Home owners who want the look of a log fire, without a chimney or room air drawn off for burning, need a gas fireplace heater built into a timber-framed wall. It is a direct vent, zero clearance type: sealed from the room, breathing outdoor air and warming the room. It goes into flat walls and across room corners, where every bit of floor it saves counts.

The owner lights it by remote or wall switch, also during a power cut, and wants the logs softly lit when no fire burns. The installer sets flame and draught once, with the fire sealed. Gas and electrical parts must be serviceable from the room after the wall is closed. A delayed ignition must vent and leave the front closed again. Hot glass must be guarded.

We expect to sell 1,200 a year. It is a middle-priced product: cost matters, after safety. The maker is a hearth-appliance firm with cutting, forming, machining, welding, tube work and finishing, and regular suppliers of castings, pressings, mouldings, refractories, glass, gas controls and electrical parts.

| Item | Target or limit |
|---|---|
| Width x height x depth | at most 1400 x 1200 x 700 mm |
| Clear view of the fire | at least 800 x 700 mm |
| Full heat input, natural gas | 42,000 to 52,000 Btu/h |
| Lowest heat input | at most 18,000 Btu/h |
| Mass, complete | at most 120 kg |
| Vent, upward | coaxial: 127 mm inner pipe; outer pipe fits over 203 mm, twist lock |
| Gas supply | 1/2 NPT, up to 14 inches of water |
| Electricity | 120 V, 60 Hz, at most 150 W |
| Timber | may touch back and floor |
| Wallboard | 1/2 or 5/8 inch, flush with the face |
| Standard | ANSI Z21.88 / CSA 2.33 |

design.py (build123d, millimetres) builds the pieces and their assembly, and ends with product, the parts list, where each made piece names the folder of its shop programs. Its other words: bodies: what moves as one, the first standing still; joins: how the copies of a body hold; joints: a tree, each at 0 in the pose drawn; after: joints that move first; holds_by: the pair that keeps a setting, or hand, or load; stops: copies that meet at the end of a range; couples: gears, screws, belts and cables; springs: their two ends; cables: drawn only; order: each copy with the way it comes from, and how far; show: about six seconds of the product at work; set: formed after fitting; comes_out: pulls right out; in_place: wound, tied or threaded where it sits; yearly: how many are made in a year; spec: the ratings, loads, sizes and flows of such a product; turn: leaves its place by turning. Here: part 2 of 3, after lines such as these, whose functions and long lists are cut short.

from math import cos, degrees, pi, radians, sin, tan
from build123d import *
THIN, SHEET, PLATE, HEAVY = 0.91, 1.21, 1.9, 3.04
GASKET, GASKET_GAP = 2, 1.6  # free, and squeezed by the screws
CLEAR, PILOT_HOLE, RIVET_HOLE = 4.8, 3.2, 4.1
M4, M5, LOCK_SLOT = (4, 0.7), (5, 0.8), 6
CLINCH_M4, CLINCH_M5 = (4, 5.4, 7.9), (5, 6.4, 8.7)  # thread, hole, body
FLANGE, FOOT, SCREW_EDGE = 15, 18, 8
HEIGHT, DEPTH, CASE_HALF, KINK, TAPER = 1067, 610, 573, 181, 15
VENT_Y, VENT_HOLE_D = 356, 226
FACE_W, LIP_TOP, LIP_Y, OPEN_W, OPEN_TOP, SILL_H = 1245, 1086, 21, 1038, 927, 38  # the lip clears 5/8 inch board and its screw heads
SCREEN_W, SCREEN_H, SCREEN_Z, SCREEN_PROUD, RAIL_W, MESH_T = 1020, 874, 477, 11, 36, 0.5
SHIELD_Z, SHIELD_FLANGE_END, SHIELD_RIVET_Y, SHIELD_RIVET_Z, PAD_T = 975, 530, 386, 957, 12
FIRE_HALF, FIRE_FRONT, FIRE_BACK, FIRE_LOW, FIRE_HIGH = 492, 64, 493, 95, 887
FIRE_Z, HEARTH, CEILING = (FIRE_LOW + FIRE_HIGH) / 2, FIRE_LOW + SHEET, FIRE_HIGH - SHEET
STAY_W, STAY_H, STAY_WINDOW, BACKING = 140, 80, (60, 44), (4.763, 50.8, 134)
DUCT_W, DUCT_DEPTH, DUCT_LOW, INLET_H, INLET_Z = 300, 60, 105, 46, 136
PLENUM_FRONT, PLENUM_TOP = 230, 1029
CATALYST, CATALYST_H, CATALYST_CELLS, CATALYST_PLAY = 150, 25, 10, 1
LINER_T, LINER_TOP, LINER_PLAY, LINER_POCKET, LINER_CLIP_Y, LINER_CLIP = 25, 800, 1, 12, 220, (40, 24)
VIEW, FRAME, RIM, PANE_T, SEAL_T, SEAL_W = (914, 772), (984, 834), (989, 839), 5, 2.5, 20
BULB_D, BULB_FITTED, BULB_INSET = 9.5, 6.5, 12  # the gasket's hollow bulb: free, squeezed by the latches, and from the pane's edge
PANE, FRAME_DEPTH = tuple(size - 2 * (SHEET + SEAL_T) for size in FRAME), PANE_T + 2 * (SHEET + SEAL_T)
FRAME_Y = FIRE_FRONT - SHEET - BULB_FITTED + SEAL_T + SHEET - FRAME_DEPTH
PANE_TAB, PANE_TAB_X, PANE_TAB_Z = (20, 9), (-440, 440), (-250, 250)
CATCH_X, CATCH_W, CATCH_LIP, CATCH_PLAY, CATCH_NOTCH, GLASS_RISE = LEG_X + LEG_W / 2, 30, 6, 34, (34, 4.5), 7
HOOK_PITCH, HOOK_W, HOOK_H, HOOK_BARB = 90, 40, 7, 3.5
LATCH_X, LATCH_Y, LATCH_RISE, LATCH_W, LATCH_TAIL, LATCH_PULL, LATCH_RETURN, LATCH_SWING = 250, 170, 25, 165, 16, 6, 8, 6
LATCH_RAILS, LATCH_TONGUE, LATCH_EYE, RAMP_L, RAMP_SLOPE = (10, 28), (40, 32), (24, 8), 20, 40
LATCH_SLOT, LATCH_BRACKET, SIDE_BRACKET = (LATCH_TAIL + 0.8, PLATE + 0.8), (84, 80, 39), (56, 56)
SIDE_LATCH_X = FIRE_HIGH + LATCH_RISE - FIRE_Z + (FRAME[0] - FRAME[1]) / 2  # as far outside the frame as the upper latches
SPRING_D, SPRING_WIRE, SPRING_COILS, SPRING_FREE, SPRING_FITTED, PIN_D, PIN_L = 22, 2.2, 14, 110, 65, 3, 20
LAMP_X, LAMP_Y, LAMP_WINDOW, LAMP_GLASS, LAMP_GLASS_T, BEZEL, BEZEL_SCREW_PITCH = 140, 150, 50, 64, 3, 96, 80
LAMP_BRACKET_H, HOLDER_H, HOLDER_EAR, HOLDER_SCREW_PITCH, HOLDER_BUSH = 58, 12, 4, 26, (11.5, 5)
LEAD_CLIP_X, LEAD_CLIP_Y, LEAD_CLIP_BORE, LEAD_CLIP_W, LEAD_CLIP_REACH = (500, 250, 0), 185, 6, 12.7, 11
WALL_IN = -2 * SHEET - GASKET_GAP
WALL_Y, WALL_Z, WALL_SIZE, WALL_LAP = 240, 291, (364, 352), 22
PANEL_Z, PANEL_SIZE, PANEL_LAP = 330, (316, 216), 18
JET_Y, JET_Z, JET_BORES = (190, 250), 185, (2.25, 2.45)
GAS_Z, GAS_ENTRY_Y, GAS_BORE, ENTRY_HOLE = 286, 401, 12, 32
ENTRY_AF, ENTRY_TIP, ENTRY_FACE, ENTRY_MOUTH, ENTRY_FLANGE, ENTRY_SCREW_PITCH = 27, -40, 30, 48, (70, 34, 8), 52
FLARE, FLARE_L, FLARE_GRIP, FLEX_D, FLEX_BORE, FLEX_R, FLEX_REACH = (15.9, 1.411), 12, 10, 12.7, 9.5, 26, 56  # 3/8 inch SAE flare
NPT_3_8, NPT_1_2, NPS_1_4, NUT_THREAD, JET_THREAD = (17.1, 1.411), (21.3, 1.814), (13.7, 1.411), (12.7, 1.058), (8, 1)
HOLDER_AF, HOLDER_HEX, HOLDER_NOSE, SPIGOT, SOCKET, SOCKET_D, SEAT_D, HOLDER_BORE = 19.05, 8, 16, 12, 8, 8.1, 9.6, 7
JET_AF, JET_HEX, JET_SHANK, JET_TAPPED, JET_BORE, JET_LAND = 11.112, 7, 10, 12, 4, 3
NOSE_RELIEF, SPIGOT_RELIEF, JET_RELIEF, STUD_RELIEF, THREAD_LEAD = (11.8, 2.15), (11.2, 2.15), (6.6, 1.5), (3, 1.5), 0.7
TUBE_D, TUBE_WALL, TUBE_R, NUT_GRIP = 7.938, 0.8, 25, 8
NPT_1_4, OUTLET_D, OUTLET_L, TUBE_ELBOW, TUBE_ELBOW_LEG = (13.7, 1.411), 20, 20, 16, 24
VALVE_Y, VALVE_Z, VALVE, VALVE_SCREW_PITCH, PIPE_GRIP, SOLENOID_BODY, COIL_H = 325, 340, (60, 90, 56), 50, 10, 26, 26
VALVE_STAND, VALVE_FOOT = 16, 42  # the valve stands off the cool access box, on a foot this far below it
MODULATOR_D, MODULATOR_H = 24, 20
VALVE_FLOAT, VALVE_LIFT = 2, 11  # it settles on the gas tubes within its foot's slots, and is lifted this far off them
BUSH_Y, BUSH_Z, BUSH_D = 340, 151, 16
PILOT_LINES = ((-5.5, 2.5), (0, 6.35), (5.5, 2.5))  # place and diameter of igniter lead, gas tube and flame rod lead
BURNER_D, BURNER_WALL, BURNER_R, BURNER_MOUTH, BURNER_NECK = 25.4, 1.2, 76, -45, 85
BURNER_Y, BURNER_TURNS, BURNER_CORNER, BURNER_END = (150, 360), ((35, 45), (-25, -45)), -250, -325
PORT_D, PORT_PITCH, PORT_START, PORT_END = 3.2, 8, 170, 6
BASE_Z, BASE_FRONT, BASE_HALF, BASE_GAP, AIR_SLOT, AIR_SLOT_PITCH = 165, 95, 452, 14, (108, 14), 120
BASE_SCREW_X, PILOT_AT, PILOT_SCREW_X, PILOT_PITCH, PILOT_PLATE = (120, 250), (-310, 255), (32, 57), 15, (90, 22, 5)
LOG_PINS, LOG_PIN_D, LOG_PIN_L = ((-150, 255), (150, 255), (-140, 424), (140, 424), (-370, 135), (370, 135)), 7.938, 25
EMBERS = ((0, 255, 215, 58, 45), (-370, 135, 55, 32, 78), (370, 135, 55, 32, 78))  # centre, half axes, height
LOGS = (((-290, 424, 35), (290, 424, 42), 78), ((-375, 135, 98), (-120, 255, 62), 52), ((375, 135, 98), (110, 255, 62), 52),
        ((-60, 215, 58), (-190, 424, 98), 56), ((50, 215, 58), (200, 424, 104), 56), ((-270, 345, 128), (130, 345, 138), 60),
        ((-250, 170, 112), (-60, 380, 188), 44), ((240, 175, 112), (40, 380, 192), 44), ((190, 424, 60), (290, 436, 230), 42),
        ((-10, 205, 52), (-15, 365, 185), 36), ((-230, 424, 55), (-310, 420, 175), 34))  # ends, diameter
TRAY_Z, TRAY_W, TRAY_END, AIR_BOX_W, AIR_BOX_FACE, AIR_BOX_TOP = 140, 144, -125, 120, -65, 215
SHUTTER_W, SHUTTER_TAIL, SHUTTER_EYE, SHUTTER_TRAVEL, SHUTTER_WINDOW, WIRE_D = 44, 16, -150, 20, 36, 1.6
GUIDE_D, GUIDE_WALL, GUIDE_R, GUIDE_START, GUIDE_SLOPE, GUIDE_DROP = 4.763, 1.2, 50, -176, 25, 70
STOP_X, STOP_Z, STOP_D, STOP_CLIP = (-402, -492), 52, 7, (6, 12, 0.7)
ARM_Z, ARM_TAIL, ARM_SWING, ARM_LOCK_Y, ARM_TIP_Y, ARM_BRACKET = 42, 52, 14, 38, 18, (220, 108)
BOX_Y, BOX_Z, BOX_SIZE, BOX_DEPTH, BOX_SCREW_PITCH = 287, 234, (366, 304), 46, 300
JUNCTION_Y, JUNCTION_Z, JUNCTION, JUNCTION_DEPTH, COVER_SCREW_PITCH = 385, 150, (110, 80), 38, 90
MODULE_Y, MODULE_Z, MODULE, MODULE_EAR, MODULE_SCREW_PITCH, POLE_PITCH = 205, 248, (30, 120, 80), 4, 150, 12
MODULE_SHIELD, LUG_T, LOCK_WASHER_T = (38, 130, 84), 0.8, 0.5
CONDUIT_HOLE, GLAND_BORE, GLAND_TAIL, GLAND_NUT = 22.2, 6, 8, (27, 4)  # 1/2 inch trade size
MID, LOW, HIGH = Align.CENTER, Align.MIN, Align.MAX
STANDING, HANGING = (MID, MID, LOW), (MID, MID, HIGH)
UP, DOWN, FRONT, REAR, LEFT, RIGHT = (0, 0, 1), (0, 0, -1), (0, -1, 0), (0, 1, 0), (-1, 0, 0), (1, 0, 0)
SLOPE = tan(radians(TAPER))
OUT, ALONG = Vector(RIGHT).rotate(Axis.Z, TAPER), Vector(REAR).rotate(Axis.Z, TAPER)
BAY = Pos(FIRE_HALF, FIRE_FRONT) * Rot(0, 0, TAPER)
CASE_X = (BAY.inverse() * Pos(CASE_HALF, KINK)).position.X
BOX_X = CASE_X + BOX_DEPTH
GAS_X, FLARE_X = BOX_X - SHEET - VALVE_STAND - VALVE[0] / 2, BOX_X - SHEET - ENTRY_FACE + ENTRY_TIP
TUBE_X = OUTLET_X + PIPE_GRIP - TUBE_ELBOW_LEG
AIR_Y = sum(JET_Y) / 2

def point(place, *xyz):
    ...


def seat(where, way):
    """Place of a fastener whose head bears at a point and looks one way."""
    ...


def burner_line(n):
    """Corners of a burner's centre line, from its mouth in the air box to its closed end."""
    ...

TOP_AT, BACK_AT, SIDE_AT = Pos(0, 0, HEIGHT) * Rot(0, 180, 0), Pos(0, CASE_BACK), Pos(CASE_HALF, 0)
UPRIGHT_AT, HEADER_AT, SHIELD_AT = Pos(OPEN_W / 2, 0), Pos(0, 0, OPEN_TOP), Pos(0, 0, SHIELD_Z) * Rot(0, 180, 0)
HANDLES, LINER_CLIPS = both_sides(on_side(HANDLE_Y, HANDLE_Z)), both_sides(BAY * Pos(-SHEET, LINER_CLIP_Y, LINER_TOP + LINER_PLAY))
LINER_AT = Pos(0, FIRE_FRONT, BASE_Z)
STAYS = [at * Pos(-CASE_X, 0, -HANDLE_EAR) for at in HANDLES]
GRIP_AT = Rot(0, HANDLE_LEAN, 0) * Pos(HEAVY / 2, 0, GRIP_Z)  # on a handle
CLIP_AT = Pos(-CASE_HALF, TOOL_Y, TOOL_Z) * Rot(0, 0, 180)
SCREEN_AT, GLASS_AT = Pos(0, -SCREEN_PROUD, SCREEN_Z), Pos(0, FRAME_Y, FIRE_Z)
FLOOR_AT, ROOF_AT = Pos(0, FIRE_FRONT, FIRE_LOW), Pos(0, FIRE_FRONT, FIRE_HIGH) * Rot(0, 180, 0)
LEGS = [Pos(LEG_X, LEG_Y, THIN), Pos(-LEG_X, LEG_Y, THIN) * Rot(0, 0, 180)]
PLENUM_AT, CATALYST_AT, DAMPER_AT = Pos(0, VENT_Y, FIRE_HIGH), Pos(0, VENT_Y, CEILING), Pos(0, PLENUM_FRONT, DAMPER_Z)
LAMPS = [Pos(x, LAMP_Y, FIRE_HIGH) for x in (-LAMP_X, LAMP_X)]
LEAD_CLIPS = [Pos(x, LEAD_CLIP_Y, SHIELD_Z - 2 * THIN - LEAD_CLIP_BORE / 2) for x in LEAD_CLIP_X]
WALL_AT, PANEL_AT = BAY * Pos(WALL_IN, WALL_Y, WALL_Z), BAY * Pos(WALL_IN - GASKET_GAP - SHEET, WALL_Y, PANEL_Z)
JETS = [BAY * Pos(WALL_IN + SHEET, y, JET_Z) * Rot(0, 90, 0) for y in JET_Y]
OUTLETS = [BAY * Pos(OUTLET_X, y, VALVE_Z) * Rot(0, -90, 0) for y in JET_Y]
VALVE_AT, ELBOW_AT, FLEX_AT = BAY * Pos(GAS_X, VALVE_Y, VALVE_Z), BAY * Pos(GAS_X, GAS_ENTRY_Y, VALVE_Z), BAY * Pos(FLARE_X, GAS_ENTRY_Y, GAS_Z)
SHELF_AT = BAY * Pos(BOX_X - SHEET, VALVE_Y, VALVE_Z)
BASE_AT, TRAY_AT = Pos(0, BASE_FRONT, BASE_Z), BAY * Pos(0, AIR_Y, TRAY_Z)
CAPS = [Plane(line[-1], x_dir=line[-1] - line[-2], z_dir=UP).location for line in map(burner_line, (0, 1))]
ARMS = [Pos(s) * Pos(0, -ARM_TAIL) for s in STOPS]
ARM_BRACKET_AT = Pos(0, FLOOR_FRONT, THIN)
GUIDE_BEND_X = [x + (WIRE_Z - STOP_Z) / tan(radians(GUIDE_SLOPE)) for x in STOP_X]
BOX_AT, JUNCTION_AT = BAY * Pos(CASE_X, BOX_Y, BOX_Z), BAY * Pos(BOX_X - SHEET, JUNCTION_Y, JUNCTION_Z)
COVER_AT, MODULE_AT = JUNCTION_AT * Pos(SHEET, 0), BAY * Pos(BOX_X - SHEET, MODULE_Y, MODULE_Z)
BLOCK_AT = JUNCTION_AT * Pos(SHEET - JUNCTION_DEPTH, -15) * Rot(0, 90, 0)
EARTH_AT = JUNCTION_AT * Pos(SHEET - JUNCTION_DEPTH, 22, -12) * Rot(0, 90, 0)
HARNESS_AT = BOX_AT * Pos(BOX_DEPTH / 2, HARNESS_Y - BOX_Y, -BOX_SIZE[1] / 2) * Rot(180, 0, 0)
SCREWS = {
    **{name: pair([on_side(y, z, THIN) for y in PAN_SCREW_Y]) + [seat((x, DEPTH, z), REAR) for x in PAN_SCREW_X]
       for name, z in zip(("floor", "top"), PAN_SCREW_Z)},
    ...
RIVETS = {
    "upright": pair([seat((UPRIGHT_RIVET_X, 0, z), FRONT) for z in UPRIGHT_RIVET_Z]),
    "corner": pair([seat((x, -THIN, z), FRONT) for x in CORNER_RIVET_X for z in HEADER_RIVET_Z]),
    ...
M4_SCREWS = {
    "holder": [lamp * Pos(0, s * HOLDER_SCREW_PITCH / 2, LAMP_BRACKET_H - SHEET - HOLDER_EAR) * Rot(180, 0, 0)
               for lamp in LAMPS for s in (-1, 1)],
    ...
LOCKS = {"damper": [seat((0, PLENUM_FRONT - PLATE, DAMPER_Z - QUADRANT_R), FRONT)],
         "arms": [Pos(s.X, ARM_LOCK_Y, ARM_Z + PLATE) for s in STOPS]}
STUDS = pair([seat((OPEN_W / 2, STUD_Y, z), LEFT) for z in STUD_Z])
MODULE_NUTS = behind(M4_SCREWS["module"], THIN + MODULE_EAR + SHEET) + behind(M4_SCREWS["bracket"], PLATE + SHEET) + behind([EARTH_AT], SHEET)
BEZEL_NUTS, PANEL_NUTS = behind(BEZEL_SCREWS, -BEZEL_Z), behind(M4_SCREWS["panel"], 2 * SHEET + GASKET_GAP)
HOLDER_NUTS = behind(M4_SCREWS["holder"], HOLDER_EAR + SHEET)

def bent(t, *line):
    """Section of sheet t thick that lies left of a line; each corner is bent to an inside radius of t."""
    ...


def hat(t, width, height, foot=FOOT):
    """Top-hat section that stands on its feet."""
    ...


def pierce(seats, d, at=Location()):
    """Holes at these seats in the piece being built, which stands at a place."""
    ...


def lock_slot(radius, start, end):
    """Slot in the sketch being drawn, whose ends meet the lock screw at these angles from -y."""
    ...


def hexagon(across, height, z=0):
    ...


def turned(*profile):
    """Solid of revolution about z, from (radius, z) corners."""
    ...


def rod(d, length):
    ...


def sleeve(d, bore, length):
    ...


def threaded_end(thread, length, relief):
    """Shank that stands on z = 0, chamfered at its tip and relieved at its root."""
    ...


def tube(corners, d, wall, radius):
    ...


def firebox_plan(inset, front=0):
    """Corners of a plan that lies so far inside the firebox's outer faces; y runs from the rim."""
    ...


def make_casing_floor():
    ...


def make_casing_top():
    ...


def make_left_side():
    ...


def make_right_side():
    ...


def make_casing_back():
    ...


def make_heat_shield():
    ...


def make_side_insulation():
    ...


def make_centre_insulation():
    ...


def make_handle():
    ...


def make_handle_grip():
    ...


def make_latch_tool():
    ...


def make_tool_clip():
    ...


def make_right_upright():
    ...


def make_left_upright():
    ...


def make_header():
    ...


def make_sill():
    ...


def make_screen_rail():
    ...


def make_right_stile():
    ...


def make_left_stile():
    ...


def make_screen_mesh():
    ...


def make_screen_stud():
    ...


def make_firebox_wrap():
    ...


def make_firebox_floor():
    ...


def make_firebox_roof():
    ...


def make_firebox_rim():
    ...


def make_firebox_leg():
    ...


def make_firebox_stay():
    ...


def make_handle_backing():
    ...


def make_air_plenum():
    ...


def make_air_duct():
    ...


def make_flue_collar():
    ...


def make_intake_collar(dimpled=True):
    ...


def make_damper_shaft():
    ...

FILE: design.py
def make_catalyst_tray():
    half, depth = CATALYST / 2 + 2 * SHEET + 0.5, CATALYST_H + SHEET + CATALYST_PLAY
    with BuildPart() as p:
        with BuildSketch(Plane.XZ.rotated((0, 180, 0))):
            add(hat(SHEET, 2 * half, depth))
        extrude(amount=half - 2 * SHEET, both=True)
        with BuildSketch(Plane.YZ):
            add(bent(SHEET, (-half, 12 - depth), (-half, -depth), (half, -depth), (half, 12 - depth)))
        extrude(amount=half - 2 * SHEET, both=True)
        Box(CATALYST - 14, CATALYST - 14, 3 * depth, mode=Mode.SUBTRACT)
        pierce(SCREWS["catalyst"], CLEAR, CATALYST_AT)
    return p.part

def make_catalyst():
    pitch = (CATALYST - 8) / CATALYST_CELLS
    with BuildPart() as p:
        with BuildSketch():
            Rectangle(CATALYST, CATALYST)
            with GridLocations(pitch, pitch, CATALYST_CELLS, CATALYST_CELLS):
                Rectangle(pitch - 1.5, pitch - 1.5, mode=Mode.SUBTRACT)
        extrude(amount=CATALYST_H)
    return p.part


def side_liner():
    """Moulded panel that stands on the burner base and butts against the rear one."""
    outer, inner = (firebox_plan(SHEET + LINER_PLAY + t, 6) for t in (0, LINER_T))
    with BuildPart() as p:
        with BuildSketch():
            Polygon(outer[0], (outer[1][0] + LINER_T * SLOPE, inner[1][1]), inner[1], inner[0], align=None)
        extrude(amount=LINER_TOP - BASE_Z)
    return p.part


def make_left_liner():
    return side_liner().mirror(Plane.YZ)


def make_rear_liner():
    half, back = firebox_plan(SHEET + LINER_PLAY)[1]
    with BuildPart() as p:
        with Locations((0, back)):
            Box(2 * half - 6, LINER_T, LINER_TOP - BASE_Z, align=(MID, HIGH, LOW))
            Box(2 * half, 12, 2 * FLANGE, align=STANDING, mode=Mode.SUBTRACT)  # clear of the base's flange and screws
    return p.part


def make_right_liner():
    with BuildPart() as p:
        add(side_liner())
        with Locations(LINER_AT.inverse() * BAY * Pos(0, WALL_Y, WALL_Z)):  # clear of the burner wall and access panel
            Box(2 * LINER_POCKET, WALL_SIZE[0] + 6, WALL_SIZE[1] + 6, mode=Mode.SUBTRACT)
        with Locations(LINER_AT.inverse() * BAY * Pos(0, AIR_Y, AIR_BOX_TOP + 3)):
            Box(4 * LINER_T, AIR_BOX_W + 12, AIR_BOX_TOP, align=HANGING, mode=Mode.SUBTRACT)
    return p.part


def make_liner_clip():
    (width, leg), reach = LINER_CLIP, LINER_T + LINER_PLAY + 0.5
    with BuildPart() as p:  # holds a side panel upright, and the side panels hold the rear one
        with BuildSketch(Plane.XZ):
            add(bent(SHEET, (-reach, -leg), (-reach, 0), (0, 0), (0, leg)))
        extrude(amount=width / 2, both=True)
        pierce(SCREWS["liner"], CLEAR, LINER_CLIPS[0])
    return p.part


# ---------------------------------------------------------------- glass and latches
def pane_tab(half, folded):
    """Section of a tab on the flange at this distance from the frame's middle."""
    if folded:
        return bent(SHEET, (FRAME_DEPTH, half - PANE_TAB[1]), (FRAME_DEPTH, half), (FRAME_DEPTH / 2, half))
    length = FRAME_DEPTH / 2 + PANE_TAB[1] + (0.75 * pi - 4) * SHEET
    with BuildSketch() as s, Locations((FRAME_DEPTH / 2, half)):
        Rectangle(length, SHEET, align=(LOW, HIGH))
    return s.sketch


def make_glass_frame(folded=True):
    (w, h), face, edge = (size / 2 for size in FRAME), FRAME_DEPTH - SHEET, FRAME_DEPTH - 3 * SHEET
    lip = FIRE_FRONT + CATCH_PLAY + SHEET - FRAME_Y
    with BuildPart() as p:
        with BuildSketch():
            add(bent(SHEET, (-w, edge), (-w, 0), (w, 0), (w, edge)))
        extrude(amount=h - 2 * SHEET, both=True)
        with BuildSketch(Plane.YZ):
            add(bent(SHEET, (edge, h), (0, h), (0, -h), (edge, -h)))
        extrude(amount=w - 2 * SHEET, both=True)
        side = Plane((0, 0, 0), x_dir=REAR, z_dir=UP)
        for half, planes in ((h, [Plane.YZ.offset(x) for x in (-LATCH_X, LATCH_X)]), (w, [side])):
            with BuildSketch(*[plane.offset(s * HOOK_PITCH / 2) for plane in planes for s in (-1, 1)]):
                add(bent(SHEET, (face - HOOK_BARB, half + HOOK_H + HOOK_BARB), (face, half + HOOK_H), (face, half), (FRAME_DEPTH / 2, half)))
                mirror(about=Plane.XZ)
            extrude(amount=HOOK_W / 2, both=True)  # hooks in pairs, barbed so that the bars stay on
        with BuildSketch(Plane.YZ.offset(-CATCH_X), Plane.YZ.offset(CATCH_X)):
            add(bent(SHEET, (lip, h - CATCH_LIP), (lip, h), (FRAME_DEPTH / 2, h)))
        extrude(amount=CATCH_W / 2, both=True)  # catches: unlatched, the glass leans on them until it is lifted
        for half, planes in ((h, [Plane.YZ.offset(x) for x in PANE_TAB_X]), (w, [side.offset(z) for z in PANE_TAB_Z])):
            with BuildSketch(*planes):
                add(pane_tab(half, folded))
                mirror(about=Plane.XZ)
            extrude(amount=PANE_TAB[0] / 2, both=True)  # tabs, folded over the taped pane
        Box(VIEW[0], 10, VIEW[1], mode=Mode.SUBTRACT)
    return p.part

def make_glass():
    with BuildPart() as p:
        Box(PANE[0], PANE_T, PANE[1])
    return p.part


def make_glass_gasket():
    with BuildPart() as p:  # channel round the pane's edge, with the bulb that seals on the rim
        Box(PANE[0] + 2 * SEAL_T, PANE_T + 2 * SEAL_T, PANE[1] + 2 * SEAL_T)
        chamfer(p.edges().filter_by(Axis.Y, reverse=True), SHEET)
        with BuildSketch(Plane.XZ.offset(-PANE_T / 2)):
            RectangleRounded(*[size - 2 * BULB_INSET + BULB_D for size in PANE], BULB_D + 2)
            RectangleRounded(*[size - 2 * BULB_INSET - BULB_D for size in PANE], 2, mode=Mode.SUBTRACT)
        extrude(amount=-BULB_D)  # at its free size
        fillet(p.edges().group_by(Axis.Y)[-1], BULB_D / 2 - 0.5)
        Box(PANE[0], PANE_T, PANE[1], mode=Mode.SUBTRACT)
        Box(PANE[0] - 2 * SEAL_W, 4 * PANE_T, PANE[1] - 2 * SEAL_W, mode=Mode.SUBTRACT)
    return p.part

def make_latch_bar():
    hook, pin = FRAME_Y + FRAME_DEPTH - SHEET - LATCH_Y, SPRING_FITTED + PLATE + PIN_D / 2
    foot, ramp_w = Vector(hook - LATCH_RAILS[0], -PLATE / 2), (LATCH_W - LATCH_TONGUE[0]) / 2 - 3
    with BuildPart() as p:
        with BuildSketch():
            with Locations((0, foot.X + 3)):
                Rectangle(LATCH_W, sum(LATCH_RAILS) - 3, align=(MID, LOW))
            with Locations((0, hook)):
                RectangleRounded(*LATCH_TONGUE, 5, align=(MID, HIGH))
                Rectangle(2 * LATCH_TAIL, -hook - PLATE - LATCH_RETURN, align=(MID, LOW))  # its shoulder stops it when it is off the hooks
                Rectangle(LATCH_TAIL, pin + 6 - hook, align=(MID, LOW))
                Rectangle(HOOK_PITCH + HOOK_W + 6, SHEET + LATCH_PULL + 1, align=(MID, LOW), mode=Mode.SUBTRACT)
            with Locations((0, hook - LATCH_TONGUE[1] + 10)):  # eye for the latch tool, always ahead of the glass frame
                SlotOverall(*LATCH_EYE, mode=Mode.SUBTRACT)
            with Locations((0, pin)):
                Circle(PIN_D / 2, mode=Mode.SUBTRACT)
        extrude(amount=PLATE / 2, both=True)
        with BuildSketch(*[Plane.YZ.offset(s * (LATCH_W - ramp_w) / 2) for s in (-1, 1)]):  # ramps ride up the hooks as the glass goes in
            add(bent(PLATE, foot - Vector(RAMP_L, 0).rotate(Axis.Z, -RAMP_SLOPE), foot, foot + Vector(4, 0)))
        extrude(amount=ramp_w / 2, both=True)
    return p.part


def make_latch_bracket():
    width, length, height = LATCH_BRACKET
    with BuildPart() as p:  # its cheeks take the blow of a delayed ignition
        with BuildSketch(Plane.XY.offset(-LATCH_RISE)):
            add(bent(PLATE, (width / 2, -length), (width / 2, 0), (-width / 2, 0), (-width / 2, -length)))
        extrude(amount=height)
        chamfer(p.edges().filter_by(Axis.X).group_by(Axis.Y)[0].group_by(Axis.Z)[-1], height - 10)
        Box(LATCH_SLOT[0], 10, LATCH_SLOT[1], mode=Mode.SUBTRACT)
    return p.part


def make_side_latch_bracket():
    (width, length), top = SIDE_BRACKET, LATCH_BRACKET[2] - LATCH_RISE
    heel, toe = [(y, FIRE_HALF - (LATCH_Y + y - FIRE_FRONT) * SLOPE - SIDE_LATCH_X) for y in (-2 * PLATE, -length)]
    with BuildPart() as p:  # its cheeks follow the firebox's taper
        with BuildSketch(Plane.XY.offset(heel[1])):
            add(bent(PLATE, (width / 2, -length), (width / 2, 0), (-width / 2, 0), (-width / 2, -length)))
        extrude(amount=top - heel[1])
        with BuildSketch(Plane.YZ):
            Polygon(heel, toe, (-length, heel[1]), align=None)
        extrude(amount=width, both=True, mode=Mode.SUBTRACT)
        chamfer(p.edges().filter_by(Axis.X).group_by(Axis.Y)[0].group_by(Axis.Z)[-1], top - toe[1] - 10)
        Box(LATCH_SLOT[0], 10, LATCH_SLOT[1], mode=Mode.SUBTRACT)
    return p.part


def make_spring_seat():
    with BuildPart() as p:
        with BuildSketch():
            Circle(SPRING_D / 2 + 2)
            Rectangle(*LATCH_SLOT, mode=Mode.SUBTRACT)
        extrude(amount=PLATE)
    return p.part


def make_latch_spring():
    return sleeve(SPRING_D, SPRING_D - 2 * SPRING_WIRE, SPRING_FITTED)


# ---------------------------------------------------------------- accent lamps
def make_lamp_bracket():
    with BuildPart() as p:
        with BuildSketch(Plane.XZ):
            add(hat(SHEET, BEZEL, LAMP_BRACKET_H))
        extrude(amount=LAMP_WINDOW / 2 + 4, both=True)
        with Locations((0, 0, LAMP_BRACKET_H)):
            Hole(HOLDER_BUSH[0] / 2 + 0.25)
        pierce(HOLDER_NUTS, CLINCH_M4[1], LAMPS[0])
    return p.part


def lamp_ring(t, window=LAMP_WINDOW):
    with BuildPart() as p:
        with BuildSketch():
            RectangleRounded(BEZEL, BEZEL, 5)
            RectangleRounded(window, window, 2, mode=Mode.SUBTRACT)
            with GridLocations(BEZEL_SCREW_PITCH, BEZEL_SCREW_PITCH, 2, 2):
                Circle(CLEAR / 2, mode=Mode.SUBTRACT)
        extrude(amount=t)
    return p.part


def make_lamp_bezel():
    return lamp_ring(SHEET)


def make_lamp_gasket():
    return lamp_ring(GASKET)


def make_lamp_surround():
    return lamp_ring(HEAVY, LAMP_GLASS + 2)


def make_lamp_glass():
    with BuildPart() as p:
        Box(LAMP_GLASS, LAMP_GLASS, LAMP_GLASS_T, align=STANDING)
    return p.part


def make_lamp_holder():
    with BuildPart() as p:  # GY6.35 socket
        Box(17, HOLDER_SCREW_PITCH + 12, HOLDER_EAR, align=HANGING)
        Box(17, HOLDER_SCREW_PITCH - 10, HOLDER_H, align=HANGING)
        Cylinder(HOLDER_BUSH[0] / 2, HOLDER_BUSH[1], align=STANDING)  # ceramic neck that takes the leads through the bracket
        with GridLocations(0, HOLDER_SCREW_PITCH, 1, 2):
            Hole(CLEAR / 2)
        with Locations((0, 0, -HOLDER_H)), GridLocations(6.35, 0, 2, 1):
            Cylinder(0.6, 8, align=STANDING, mode=Mode.SUBTRACT)
    return p.part


def make_bulb():
    with BuildPart() as p:
        Cylinder(6, 36, align=HANGING)
        fillet(p.edges().sort_by(Axis.Z)[0], 5)
        with GridLocations(6.35, 0, 2, 1):
            Cylinder(0.6, 7.5, align=STANDING)
    return p.part


def make_lead_clip():
    r = LEAD_CLIP_BORE / 2
    with BuildPart() as p:  # P-clip, drawn closed round the lamp leads
        with BuildSketch(Plane.YZ):
            Circle(r + THIN)
            with Locations((0, r)):
                Rectangle(LEAD_CLIP_REACH + SCREW_EDGE, THIN, align=(HIGH, LOW))
            Circle(r, mode=Mode.SUBTRACT)
        extrude(amount=LEAD_CLIP_W / 2, both=True)
        pierce(RIVETS["clip"], RIVET_HOLE, LEAD_CLIPS[0])
    return p.part


# ---------------------------------------------------------------- gas train
def wall_plate(size, t, lap=0):
    """Plate on the firebox's right wall; with a lap, only its border."""
    with BuildPart() as p:
        with BuildSketch(Plane.YZ):
            RectangleRounded(*size, 4)
            if lap:
                RectangleRounded(size[0] - 2 * lap, size[1] - 2 * lap, 3, mode=Mode.SUBTRACT)
        extrude(amount=t)
    return p.part


def make_burner_wall():
    with BuildPart() as p:
        add(wall_plate(WALL_SIZE, SHEET))
        with Locations((0, 0, PANEL_Z - WALL_Z)):
            Box(10, PANEL_SIZE[0] - 2 * PANEL_LAP, PANEL_SIZE[1] - 2 * PANEL_LAP, mode=Mode.SUBTRACT)
        pierce(SCREWS["wall"], CLEAR, WALL_AT)
        pierce(PANEL_NUTS, CLINCH_M4[1], WALL_AT)
        pierce(JETS, NPS_1_4[0] + 0.3, WALL_AT)
        pierce([seat(point(BAY, WALL_IN, BUSH_Y, BUSH_Z), OUT)], BUSH_D, WALL_AT)
    return p.part


def make_burner_wall_gasket():
    with BuildPart() as p:
        add(wall_plate(WALL_SIZE, GASKET, WALL_LAP))
        pierce(SCREWS["wall"], CLEAR, WALL_AT)
    return p.part


def make_access_panel():
    with BuildPart() as p:
        add(wall_plate(PANEL_SIZE, SHEET))
        pierce(M4_SCREWS["panel"], CLEAR, PANEL_AT)
    return p.part


def make_access_panel_gasket():
    with BuildPart() as p:
        add(wall_plate(PANEL_SIZE, GASKET, PANEL_LAP))
        pierce(M4_SCREWS["panel"], CLEAR, PANEL_AT)
    return p.part


def make_valve_bracket():
    step, face = -VALVE[2] / 2, PLATE - VALVE_STAND
    with BuildPart() as p:  # its foot's screws face the access panel's opening
        with BuildSketch(Plane.XZ):
            add(bent(PLATE, (0, -VALVE_FOOT - SCREW_EDGE), (0, step), (face, step), (face, FLANGE)))
        extrude(amount=VALVE[1] / 2 - 5, both=True)
        pierce(M4_SCREWS["valve"], CLEAR, SHELF_AT)
        with BuildSketch(Plane.YZ), Locations((0, -VALVE_FOOT)), GridLocations(VALVE_SCREW_PITCH, 0, 2, 1):
            SlotCenterToCenter(2 * VALVE_FLOAT, CLEAR, rotation=90)
        extrude(amount=-PLATE, mode=Mode.SUBTRACT)
    return p.part


def make_orifice_holder():
    end = HOLDER_HEX + SPIGOT
    with BuildPart() as p:
        hexagon(HOLDER_AF, HOLDER_HEX)
        add(threaded_end(NPS_1_4, HOLDER_NOSE, NOSE_RELIEF), rotation=(180, 0, 0))  # 1/4-18 NPS
        with Locations((0, 0, HOLDER_HEX)):
            add(threaded_end(NUT_THREAD, SPIGOT, SPIGOT_RELIEF))  # 1/2-24 UNS, for a 5/16 inch tube nut
        Cylinder(HOLDER_BORE / 2, 3 * end, mode=Mode.SUBTRACT)
        with Locations((0, 0, end)):
            CounterSinkHole(SOCKET_D / 2, SEAT_D / 2, SOCKET, 90)  # the tube's sleeve seals in the cone
        with Locations((0, 0, -HOLDER_NOSE)):
            Cylinder(JET_THREAD[0] / 2, JET_TAPPED, align=STANDING, mode=Mode.SUBTRACT)
    return p.part


def orifice(bore):
    with BuildPart() as p:
        hexagon(JET_AF, -JET_HEX)
        add(threaded_end(JET_THREAD, JET_SHANK, JET_RELIEF))
        with Locations((0, 0, JET_SHANK)):
            Hole(JET_BORE / 2, JET_SHANK + JET_HEX - JET_LAND)
            Hole(bore / 2)
    return p.part


def make_front_orifice():
    return orifice(JET_BORES[0])


def make_rear_orifice():
    return orifice(JET_BORES[1])


def gas_tube_line():
    """Out of the holder and up into the elbow; each end is straight far enough for its nut to run off the thread."""
    low, high = WALL_IN + SHEET + HOLDER_HEX + SPIGOT - SOCKET, VALVE_Z - TUBE_ELBOW / 2 - SPIGOT + SOCKET
    return [(low - TUBE_X, 0, 0), (0, 0, 0), (0, 0, high - JET_Z)]


def make_gas_tube():
    return tube(gas_tube_line(), TUBE_D, TUBE_WALL, TUBE_R)


def make_tube_nut():
    with BuildPart() as p:  # with its sleeve
        hexagon(15.875, 14, -NUT_GRIP)
        Cylinder(NUT_THREAD[0] / 2, NUT_GRIP, align=HANGING, mode=Mode.SUBTRACT)
        Hole(TUBE_D / 2)
    return p.part


def make_gas_valve():
    with BuildPart() as p:  # its seats and regulator are left out
        Box(*VALVE)
        with Locations(Rot(0, -90, 0) * Pos(0, 0, VALVE[0] / 2)), GridLocations(0, VALVE[1] / 2, 1, 2):  # pilot and main coils
            Cylinder(16, COIL_H, align=STANDING)
        with Locations((0, 0, -VALVE[2] / 2)):  # the regulator's coil turns the flames down
            Cylinder(MODULATOR_D / 2, MODULATOR_H, align=HANGING)
        with Locations(Rot(90, 0, 0)):
            Hole(GAS_BORE / 2)
        with Locations(*[Rot(a, 0, 0) * Pos(0, 0, VALVE[1] / 2) for a in (90, -90)]):
            Hole(NPT_3_8[0] / 2, PIPE_GRIP + 3)
        with Locations(*[VALVE_AT.inverse() * s * Pos(0, 0, -PLATE) for s in M4_SCREWS["valve"]]):
            Hole(2, 10)
    return p.part


def make_solenoid():
    start, end = JET_Y[0] - VALVE_Y - 16, PIPE_GRIP - VALVE[1] / 2
    with BuildPart() as p:  # the front outlet is always open, the coil switches the rear one
        with Locations((0, start, 0)):
            Box(SOLENOID_BODY, JET_Y[1] - JET_Y[0] + 32, SOLENOID_BODY, align=(MID, LOW, MID))
        with Locations((0, JET_Y[1] - VALVE_Y, -SOLENOID_BODY / 2)):
            Box(SOLENOID_BODY, SOLENOID_BODY, COIL_H, align=HANGING)
        with Locations(Pos(0, end, 0) * Rot(-90, 0, 0)):
            Cylinder(NPT_3_8[0] / 2, 30, align=HANGING)
            Hole(GAS_BORE / 2, end - start - 8)
        with Locations(*[VALVE_AT.inverse() * o for o in OUTLETS]):
            Cylinder(OUTLET_D / 2, OUTLET_L, align=HANGING)
            Hole(NPT_1_4[0] / 2, PIPE_GRIP + 3)
            Hole(HOLDER_BORE / 2, OUTLET_L + SOLENOID_BODY / 2)
    return p.part


def make_tube_elbow():
    with BuildPart() as p:  # 1/4 NPT, and 1/2-24 UNS for a 5/16 inch tube nut; it looks down, so the valve lifts off the tube
        Box(TUBE_ELBOW, TUBE_ELBOW, TUBE_ELBOW)
        with Locations(Pos(TUBE_ELBOW_LEG, 0, 0) * Rot(0, 90, 0)):
            Cylinder(NPT_1_4[0] / 2, TUBE_ELBOW_LEG, align=HANGING)
        with Locations((0, 0, TUBE_ELBOW / 2 + SPIGOT)):
            Cylinder(NUT_THREAD[0] / 2, SPIGOT, align=HANGING)
            CounterSinkHole(SOCKET_D / 2, SEAT_D / 2, SOCKET, 90)
            Hole(HOLDER_BORE / 2, SPIGOT + TUBE_ELBOW - 3)
        Cylinder(HOLDER_BORE / 2, TUBE_ELBOW_LEG, rotation=(0, 90, 0), align=STANDING, mode=Mode.SUBTRACT)
    return p.part


def make_elbow():
    leg, tip = GAS_ENTRY_Y - VALVE_Y - VALVE[1] / 2 + PIPE_GRIP, GAS_X - FLARE_X
    with BuildPart() as p:
        Box(24, 24, 24)
        with Locations(Pos(0, -leg, 0) * Rot(90, 0, 0)):
            Cylinder(NPT_3_8[0] / 2, leg, align=HANGING)
            Hole(GAS_BORE / 2, leg + GAS_BORE / 2)
        with Locations(Pos(-tip, 0, 0) * Rot(0, -90, 0)):
            Cylinder(FLARE[0] / 2, FLARE_L, align=HANGING)
            Hole(FLEX_BORE / 2, tip)
    return p.part


def make_flex_line():
    rise = VALVE_Z - GAS_Z
    with BuildPart() as p:  # drawn smooth, and in one with its two swivel nuts
        add(tube([(0, 0, 0), (-FLEX_REACH, 0, 0), (-FLEX_REACH, 0, rise), (0, 0, rise)], FLEX_D, (FLEX_D - FLEX_BORE) / 2, FLEX_R))
        with Locations(*[Pos(0, 0, z) * Rot(0, 90, 0) for z in (0, rise)]):
            add(nut(FLEX_BORE, 19, -8))
            add(nut(FLARE[0], 19, FLARE_GRIP))
    return p.part


def make_gas_inlet():
    with BuildPart() as p:  # 1/2 NPT; its hexagon stands out of the access box for the fitter's second wrench
        hexagon(ENTRY_AF, ENTRY_MOUTH - ENTRY_TIP - FLARE_L, ENTRY_TIP + FLARE_L)
        with Locations((0, 0, ENTRY_TIP)):
            Cylinder(FLARE[0] / 2, FLARE_L, align=STANDING)
        with Locations((0, 0, ENTRY_FACE)):
            Box(*ENTRY_FLANGE, align=HANGING)
            with GridLocations(ENTRY_SCREW_PITCH, 0, 2, 1):
                Hole(M4[0] / 2)
        Hole(FLEX_BORE / 2)
        with Locations((0, 0, ENTRY_MOUTH)):
            Hole(NPT_1_2[0] / 2, PIPE_GRIP + 4)
    return p.part


def grommet(size, *holes):
    r, lip = size / 2, 2
    with BuildPart() as p:
        add(turned((0, -SHEET - lip), (r + lip, -SHEET - lip), (r + lip, -SHEET), (r, -SHEET), (r, 0), (r + lip, 0), (r, lip), (0, lip)))
        for y, d in holes:
            with Locations((0, y)):
                Hole(d / 2)
    return p.part


def make_pilot_grommet():
    return grommet(BUSH_D, *PILOT_LINES)


def make_bushing():
    return grommet(BUSH_D, (0, 12))


# ---------------------------------------------------------------- burners
def burner_path(n):
    """A burner's corners, from its own mouth."""
    line = burner_line(n)
    return [p - line[0] for p in line]


def burner_ports(n):
    """Ports along the top, from the closed end beside the pilot."""
    with BuildLine() as path:
        FilletPolyline(*burner_path(n), radius=BURNER_R)
    wire = path.wire()
    return [wire.position_at(1 - s / wire.length) + (0, 0, BURNER_D / 2) for s in range(PORT_END, int(wire.length) - PORT_START, PORT_PITCH)]


def burner(n):
    with BuildPart() as p:
        add(tube(burner_path(n), BURNER_D, BURNER_WALL, BURNER_R))
        with Locations(*burner_ports(n)):
            Cylinder(PORT_D / 2, 4 * BURNER_WALL, mode=Mode.SUBTRACT)
    return p.part


def make_front_burner():
    return burner(0)


def make_rear_burner():
    return burner(1)


def make_burner_cap():
    r = BURNER_D / 2 + 1.5
    with BuildPart() as p:
        with BuildSketch(Plane.XZ):
            add(bent(SHEET, (0, r), (0, BASE_Z - JET_Z), (20, BASE_Z - JET_Z)))
        extrude(amount=r, both=True)
        fillet(p.edges().filter_by(Axis.X).group_by(Axis.Z)[-1], r - 1)
        pierce(SCREWS["burner"], CLEAR, CAPS[0])
    return p.part

def make_burner_base():
    back, low, shift = FIRE_BACK - SHEET - BASE_FRONT, HEARTH - BASE_Z, BASE_FRONT - FIRE_FRONT
    wide = FIRE_HALF - BASE_GAP / OUT.X
    narrow = wide - (back + shift) * SLOPE
    with BuildPart() as p:
        with BuildSketch():
            Polygon((wide, -shift), (narrow, back), (-narrow, back), (-wide, -shift), align=None)
            with Locations((0, 2 * SHEET)):
                Rectangle(2 * BASE_HALF, back - 4 * SHEET, align=(MID, LOW), mode=Mode.INTERSECT)
            with Locations(BASE_AT.inverse() * BAY * Pos(AIR_BOX_FACE - 1, AIR_Y, BASE_Z)):
                Rectangle(AIR_BOX_W, AIR_BOX_W + 2, align=(LOW, MID), mode=Mode.SUBTRACT)
            with Locations(*[(-15, y - BASE_FRONT + s * BURNER_D) for y, s in zip(BURNER_Y, (1, -1))]):  # secondary air
                with GridLocations(AIR_SLOT_PITCH, 0, 4, 1):
                    Rectangle(*AIR_SLOT, mode=Mode.SUBTRACT)
            with Locations((PILOT_AT[0], PILOT_AT[1] - BASE_FRONT)):
                Rectangle(3 * PILOT_PITCH, 16, mode=Mode.SUBTRACT)
        extrude(amount=-SHEET)
        with BuildSketch(Plane.YZ):  # front leg
            add(bent(SHEET, (FOOT, 0), (0, 0), (0, low + SHEET), (-FOOT, low + SHEET)))
        extrude(amount=BASE_HALF, both=True)
        with BuildSketch(Plane.YZ):  # rear flange
            add(bent(SHEET, (back - FOOT, -SHEET), (back, -SHEET), (back, FLANGE + SCREW_EDGE)))
        extrude(amount=firebox_plan(BASE_GAP)[1][0] - 6, both=True)
        pierce(SCREWS["base foot"] + SCREWS["base back"] + M4_SCREWS["pilot"], CLEAR, BASE_AT)
        pierce(SCREWS["burner"], PILOT_HOLE, BASE_AT)
    return p.part


def make_log_pin():
    return rod(LOG_PIN_D, LOG_PIN_L)


def make_pilot():
    with BuildPart() as p:  # hood, spark electrode and flame rod on one plate
        with Locations((-25, 0, -SHEET)):
            Box(*PILOT_PLATE, align=(LOW, MID, HIGH))
        with Locations((0, 0, -16)):
            with GridLocations(PILOT_PITCH, 0, 3, 1):
                Cylinder(4, 40, align=STANDING)
                Cylinder(1.2, 56, align=STANDING)
        with Locations((0, 0, 24)):
            Cone(4, 7, 18, align=STANDING)
        with Locations(*[(x, 0) for x in PILOT_SCREW_X]):
            Hole(M4[0] / 2)
    return p.part


def make_log_set():
    with BuildPart() as p:  # three ember beds and eleven logs, drawn as one
        for x, y, a, b, height in EMBERS:
            with BuildSketch(), Locations((x, y)):
                RectangleRounded(2 * a, 2 * b, b - 8)
            extrude(amount=height, taper=12)
        for a, b, d in LOGS:
            way = Vector(b) - Vector(a)
            with Locations(seat(a, way)):
                Cone(d / 2, 0.42 * d, way.length, align=STANDING)
        split(bisect_by=Plane.XY)
        with Locations(*LOG_PINS):
            Cylinder(LOG_PIN_D / 2 + 3, LOG_PIN_L + 2, align=STANDING, mode=Mode.SUBTRACT)
    return p.part


# ---------------------------------------------------------------- air shutters
def make_shutter_tray():
    height = TRAY_Z - HEARTH
    with BuildPart() as p:
        with BuildSketch(Plane.YZ.offset(WALL_IN)), Locations((0, -height)):
            add(hat(SHEET, TRAY_W, height))
        extrude(amount=TRAY_END + 2 * SHEET - WALL_IN)
        with BuildSketch(Plane.XZ):  # lip that guides the slides' tails
            add(bent(SHEET, (TRAY_END, 12), (TRAY_END, -SHEET), (TRAY_END + FOOT, -SHEET)))
        extrude(amount=TRAY_W / 2 - 6, both=True)
        for y in JET_Y:
            with Locations((TRAY_END, y - AIR_Y, SHEET + 0.5)):
                Box(12, SHUTTER_TAIL + 1, 6, align=HANGING, mode=Mode.SUBTRACT)
            with Locations((WALL_IN, y - AIR_Y, 0)):  # primary air window
                Box(2 * SHUTTER_TRAVEL, SHUTTER_WINDOW, 6, mode=Mode.SUBTRACT)
        pierce(SCREWS["tray"], CLEAR, TRAY_AT)
    return p.part


def make_air_box():
    half, top = AIR_BOX_W / 2, AIR_BOX_TOP - TRAY_Z
    with BuildPart() as p:
        with BuildSketch():
            add(bent(SHEET, (WALL_IN, half), (AIR_BOX_FACE, half), (AIR_BOX_FACE, -half), (WALL_IN, -half)))
        extrude(amount=top - 2 * SHEET)
        with BuildSketch(Plane.XZ):
            add(bent(SHEET, (WALL_IN, top), (AIR_BOX_FACE, top), (AIR_BOX_FACE, top - FOOT)))
        extrude(amount=half - 2 * SHEET, both=True)
        with BuildSketch(Plane.YZ.offset(AIR_BOX_FACE)):
            for y in JET_Y:
                with Locations((y - AIR_Y, JET_Z - TRAY_Z)):
                    Circle(BURNER_D / 2 + 0.3)
                with Locations((y - AIR_Y, 0)):
                    Rectangle(SHUTTER_TAIL + 1, 2 * SHEET + 1)
        extrude(amount=SHEET, mode=Mode.SUBTRACT)
    return p.part


def make_air_box_divider():
    with BuildPart() as p:
        with BuildSketch(Plane.XY.offset(2 * SHEET)):
            add(bent(SHEET, (WALL_IN, 0), (AIR_BOX_FACE + SHEET, 0), (AIR_BOX_FACE + SHEET, -FLANGE)))
        extrude(amount=AIR_BOX_TOP - TRAY_Z - 4 * SHEET)
    return p.part


def make_shutter_slide():
    tip, shoulder = WALL_IN - SHUTTER_TRAVEL / 2, AIR_BOX_FACE + SHEET + SHUTTER_TRAVEL / 2
    with BuildPart() as p:  # half open; its tip and its shoulders stop it
        with BuildSketch():
            with Locations((tip, 0)):
                Rectangle(tip - shoulder, SHUTTER_W, align=(HIGH, MID))
                Rectangle(tip - SHUTTER_EYE + 6, SHUTTER_TAIL, align=(HIGH, MID))
            with Locations((SHUTTER_EYE, 0)):
                Circle(1, mode=Mode.SUBTRACT)
        extrude(amount=SHEET)
    return p.part


def guide_line(n):
    bend = GUIDE_BEND_X[n] - GUIDE_START
    return [(0, 0, 0), (bend, 0, 0), (bend - GUIDE_DROP / tan(radians(GUIDE_SLOPE)), 0, -GUIDE_DROP)]


def make_front_guide():
    return tube(guide_line(0), GUIDE_D, GUIDE_WALL, GUIDE_R)


def make_rear_guide():
    return tube(guide_line(1), GUIDE_D, GUIDE_WALL, GUIDE_R)


def make_arm_bracket():
    with BuildPart() as p:
        with BuildSketch(Plane.XZ):
            add(hat(SHEET, ARM_BRACKET[0], ARM_Z - THIN))
        extrude(amount=-ARM_BRACKET[1])
        pierce(ARMS, RIVET_HOLE, ARM_BRACKET_AT)
        pierce(LOCKS["arms"], CLINCH_M5[1], ARM_BRACKET_AT)
    return p.part


def shutter_arm(n):
    lock, tip = (ARMS[n].position.Y - y for y in (ARM_LOCK_Y, ARM_TIP_Y))
    half = lock * sin(radians(ARM_SWING)) + 9
    with BuildPart() as p:
        with BuildSketch() as s:
            Polygon((-8, ARM_TAIL + 8), (-10, 0), (-half, 14 - lock), (-half, 3 * PLATE - tip), (half, 3 * PLATE - tip),
                    (half, 14 - lock), (10, 0), (8, ARM_TAIL + 8), align=None)
            fillet(s.vertices().group_by(Axis.Y)[0] + s.vertices().group_by(Axis.Y)[-1], 3)
            lock_slot(lock, -ARM_SWING, ARM_SWING)
            Circle(2.15, mode=Mode.SUBTRACT)
            with Locations((0, ARM_TAIL)):
                Circle(STOP_D / 2 + 0.1, mode=Mode.SUBTRACT)
        extrude(amount=PLATE)
        with BuildSketch(Plane.YZ):  # handle
            add(bent(PLATE, (-tip, 20), (-tip, 0), (4 * PLATE - tip, 0)))
        extrude(amount=12, both=True)
    return p.part


def make_short_arm():
    return shutter_arm(0)


def make_long_arm():
    return shutter_arm(1)


def make_cable_stop():
    with BuildPart() as p:  # barrel with a cross hole and a clamp screw
        Cylinder(STOP_D / 2, STOP_Z - ARM_Z + 8, align=STANDING)
        Cylinder(STOP_D / 2 + 1, 1.5, align=HANGING)
        with Locations((0, 0, PLATE)):
            add(sleeve(STOP_D, STOP_CLIP[0], STOP_CLIP[2] + 0.2), mode=Mode.SUBTRACT)
        with Locations(Pos(0, 0, STOP_Z - ARM_Z) * Rot(0, 90, 0)):
            Hole(WIRE_D / 2)
    return p.part


# ---------------------------------------------------------------- access box and controls
def tray(size, depth):
    """Box of sheet, open toward -x, with a flange above and below."""
    with BuildPart() as p:
        with BuildSketch(Plane.XZ.rotated((0, 90, 0))):
            add(hat(SHEET, size[1], depth))
        extrude(amount=size[0] / 2 - 2 * SHEET, both=True)
        with BuildSketch():
            add(bent(SHEET, (0, -size[0] / 2), (depth, -size[0] / 2), (depth, size[0] / 2), (0, size[0] / 2)))
        extrude(amount=size[1] / 2 - 2 * SHEET, both=True)
    return p.part


def make_access_box():
    with BuildPart() as p:
        add(tray(BOX_SIZE, BOX_DEPTH))
        with Locations(BOX_AT.inverse() * JUNCTION_AT):
            Box(10, COVER_SCREW_PITCH - 16, JUNCTION[1] - 16, mode=Mode.SUBTRACT)
        pierce([seat(point(BAY, BOX_X, GAS_ENTRY_Y, GAS_Z), OUT)], ENTRY_HOLE, BOX_AT)
        pierce([HARNESS_AT], CONDUIT_HOLE, BOX_AT)
        pierce(SCREWS["box"] + M4_SCREWS["inlet"], CLEAR, BOX_AT)
        pierce(MODULE_NUTS[:4], CLINCH_M4[1], BOX_AT)
        pierce(SCREWS["cover"], PILOT_HOLE, BOX_AT)
    return p.part


def make_junction_box():
    at = JUNCTION_AT * Rot(0, 0, 180)
    with BuildPart() as p:
        add(tray(JUNCTION, JUNCTION_DEPTH))
        pierce(SCREWS["block"], PILOT_HOLE, at)
        pierce([EARTH_AT], CLINCH_M4[1], at)
        with Locations(Pos(JUNCTION_DEPTH / 2, JUNCTION[0] / 2, 0) * Rot(90, 0, 0)):
            Cylinder(BUSH_D / 2, 10, mode=Mode.SUBTRACT)
    return p.part


def make_junction_cover():
    with BuildPart() as p:
        add(wall_plate(JUNCTION, THIN))
        with Locations(Rot(0, 90, 0)):
            Hole(CONDUIT_HOLE / 2)
        pierce(SCREWS["cover"], CLEAR, COVER_AT)
    return p.part


def make_control_module():
    with BuildPart() as p:
        Box(*MODULE, align=(HIGH, MID, MID))
        Box(MODULE_EAR, MODULE_SCREW_PITCH + FLANGE, FOOT, align=(HIGH, MID, MID))
        pierce([s * Pos(0, 0, -1) for s in M4_SCREWS["module"]], CLEAR, MODULE_AT)
    return p.part


def make_module_shield():
    depth, width, height = MODULE_SHIELD
    with BuildPart() as p:  # bright sheet between the burner wall and the module, open above and below
        with BuildSketch(Plane.XY.rotated((0, 0, 90))):
            add(hat(THIN, width, depth))
        extrude(amount=height / 2, both=True)
        pierce(M4_SCREWS["module"], CLEAR, MODULE_AT * Pos(-MODULE_EAR, 0))
    return p.part


def make_terminal_block():
    with BuildPart() as p:
        Box(2 * POLE_PITCH, 20, 16, align=STANDING)
        Box(46, 12, 3, align=STANDING)
        pierce(SCREWS["block"], CLEAR, BLOCK_AT)
    return p.part


# ---------------------------------------------------------------- standard parts
def pan_screw(d, length, head_d, head_h, tip=0):
    with BuildPart() as p:
        Cylinder(head_d / 2, head_h, align=STANDING)
        fillet(p.edges().sort_by(Axis.Z)[-1], head_h / 2)
        add(turned((0, 0), (0, -length), (0.4 if tip else d / 2 - 0.4, -length), (d / 2, (tip or 0.5) - length), (d / 2, 0)))
        with Locations((0, 0, head_h)), PolarLocations(0, 2, 0, 180):
            Box(d, 1, 2, align=HANGING, mode=Mode.SUBTRACT)
    return p.part


def rivet(grip):
    with BuildPart() as p:
        Cylinder(2, grip, align=HANGING)
        with Locations(Location(), Pos(0, 0, -grip) * Rot(180, 0, 0)):
            add(turned((0, 0), (3.5, 0), (3, 1.1), (1.8, 2), (0, 2.4)))
    return p.part


def nut(d, across, height):
    with BuildPart() as p:
        hexagon(across, height)
        Hole(d / 2)
    return p.part


def clinch_nut(d, hole, body):
    return turned((d / 2, -0.9), (hole / 2, -0.9), (hole / 2, 0), (body / 2, 0), (body / 2, 2), (d / 2, 2))


def make_e_clip():
    groove, outside, t = STOP_CLIP
    with BuildPart() as p:
        add(sleeve(outside, groove, t))
        Box(outside, 0.88 * groove, t, align=(LOW, MID, LOW), mode=Mode.SUBTRACT)
    return p.part


def make_gland():
    with BuildPart() as p:  # drawn tightened; its insert opens to 13 for the installer's 14/2 cable
        hexagon(GLAND_NUT[0], 5)
        add(turned((0, 0), (10, 0), (10, 8), (13, 8), (13, 20), (10, 25), (0, 25)))
        Cylinder(NPT_1_2[0] / 2, GLAND_TAIL, align=HANGING)
        Hole(GLAND_BORE / 2)
    return p.part


if __name__ == "__main__":
    screw, long_screw, liner_clip = pan_screw(4.2, 9.5, 8, 3.5, 3.4), pan_screw(4, 12, 8, 3.1), make_liner_clip()
    m4_screw, lock_screw, handle_screw = pan_screw(4, 8, 8, 3.1), pan_screw(5, 10, 9.5, 3.7), pan_screw(5, 12, 9.5, 3.7)
    face_rivet, pivot_rivet, m4_nut, jam_nut = rivet(2 * THIN), rivet(3.3), nut(4, 7, 3.2), nut(NPS_1_4[0], 19, 5)
    handle, leg, pad, rail, stud = make_handle(), make_firebox_leg(), make_side_insulation(), make_screen_rail(), make_screen_stud()
    bar, bracket, spring, washer, pin = make_latch_bar(), make_latch_bracket(), make_latch_spring(), make_spring_seat(), rod(PIN_D, PIN_L)
    lamp_bracket, lamp_holder, bulb, lead_clip = make_lamp_bracket(), make_lamp_holder(), make_bulb(), make_lead_clip()
    bezel, lamp_gasket, surround, lamp_glass = make_lamp_bezel(), make_lamp_gasket(), make_lamp_surround(), make_lamp_glass()
    holder, gas_tube, tube_nut, tube_elbow, cap = make_orifice_holder(), make_gas_tube(), make_tube_nut(), make_tube_elbow(), make_burner_cap()
    slide, stop, e_clip, log_pin, stay = make_shutter_slide(), make_cable_stop(), make_e_clip(), make_log_pin(), make_firebox_stay()
    clinch, m4_clinch, backing, grip = clinch_nut(*CLINCH_M5), clinch_nut(*CLINCH_M4), make_handle_backing(), make_handle_grip()
    side_bracket, gland, gland_nut = make_side_latch_bracket(), make_gland(), nut(NPT_1_2[0], *GLAND_NUT)
    pane_at = GLASS_AT * Pos(0, SHEET + SEAL_T + PANE_T / 2)
    assembly = Compound(children=[
        Location() * make_casing_floor(),  # Casing floor-1
        Pos(-CASE_HALF, 0) * make_left_side(),  # Left side-1
        SIDE_AT * make_right_side(),  # Right side-1
        BACK_AT * make_casing_back(),  # Casing back-1
        TOP_AT * make_casing_top(),  # Casing top-1
        SHIELD_AT * make_heat_shield(),  # Heat shield-1
        *[Pos(0, 0, SHIELD_Z + PAD_T / 2) * Rot(0, a, 0) * pad for a in (0, 180)],  # Side insulation
        Pos(0, VENT_Y, PLENUM_TOP) * make_centre_insulation(),  # Centre insulation-1
        *[at * handle for at in HANDLES],  # Handle
        *[at * GRIP_AT * grip for at in HANDLES],  # Handle grip
        CLIP_AT * make_tool_clip(),  # Tool clip-1
        CLIP_AT * Pos(2, 0) * make_latch_tool(),  # Latch tool-1
        Pos(-OPEN_W / 2, 0) * make_left_upright(),  # Left upright-1
        UPRIGHT_AT * make_right_upright(),  # Right upright-1
        HEADER_AT * make_header(),  # Header-1
        Location() * make_sill(),  # Sill-1
        *[at * stud for at in STUDS],  # Screen stud
        *[SCREEN_AT * Rot(0, a, 0) * Pos(0, 0, SCREEN_H / 2) * rail for a in (0, 180)],  # Screen rail
        SCREEN_AT * Pos(-SCREEN_W / 2, 0) * make_left_stile(),  # Left stile-1
        SCREEN_AT * Pos(SCREEN_W / 2, 0) * make_right_stile(),  # Right stile-1
        SCREEN_AT * Pos(0, 2 * THIN) * make_screen_mesh(),  # Screen mesh-1
        FLOOR_AT * make_firebox_wrap(),  # Firebox wrap-1
        FLOOR_AT * make_firebox_floor(),  # Firebox floor-1
        ROOF_AT * make_firebox_roof(),  # Firebox roof-1
        Pos(0, FIRE_FRONT, FIRE_Z) * make_firebox_rim(),  # Firebox rim-1

        *[at * leg for at in LEGS],  # Firebox leg

        *[at * stay for at in STAYS],  # Firebox stay
        *[at * Pos(CASE_X - THIN - SHEET - BACKING[0] / 2, 0) * Rot(90, 0, 0) * backing for at in STAYS],  # Handle backing
        PLENUM_AT * make_air_plenum(),  # Air plenum-1
        Pos(0, FIRE_BACK, DUCT_LOW) * make_air_duct(),  # Air duct-1
        PLENUM_AT * make_flue_collar(),  # Flue collar-1
        Pos(0, VENT_Y, PLENUM_TOP) * make_intake_collar(),  # Intake collar-1
        DAMPER_AT * Pos(0, -PLATE - 2) * Rot(-90, 0, 0) * make_damper_shaft(),  # Damper shaft-1
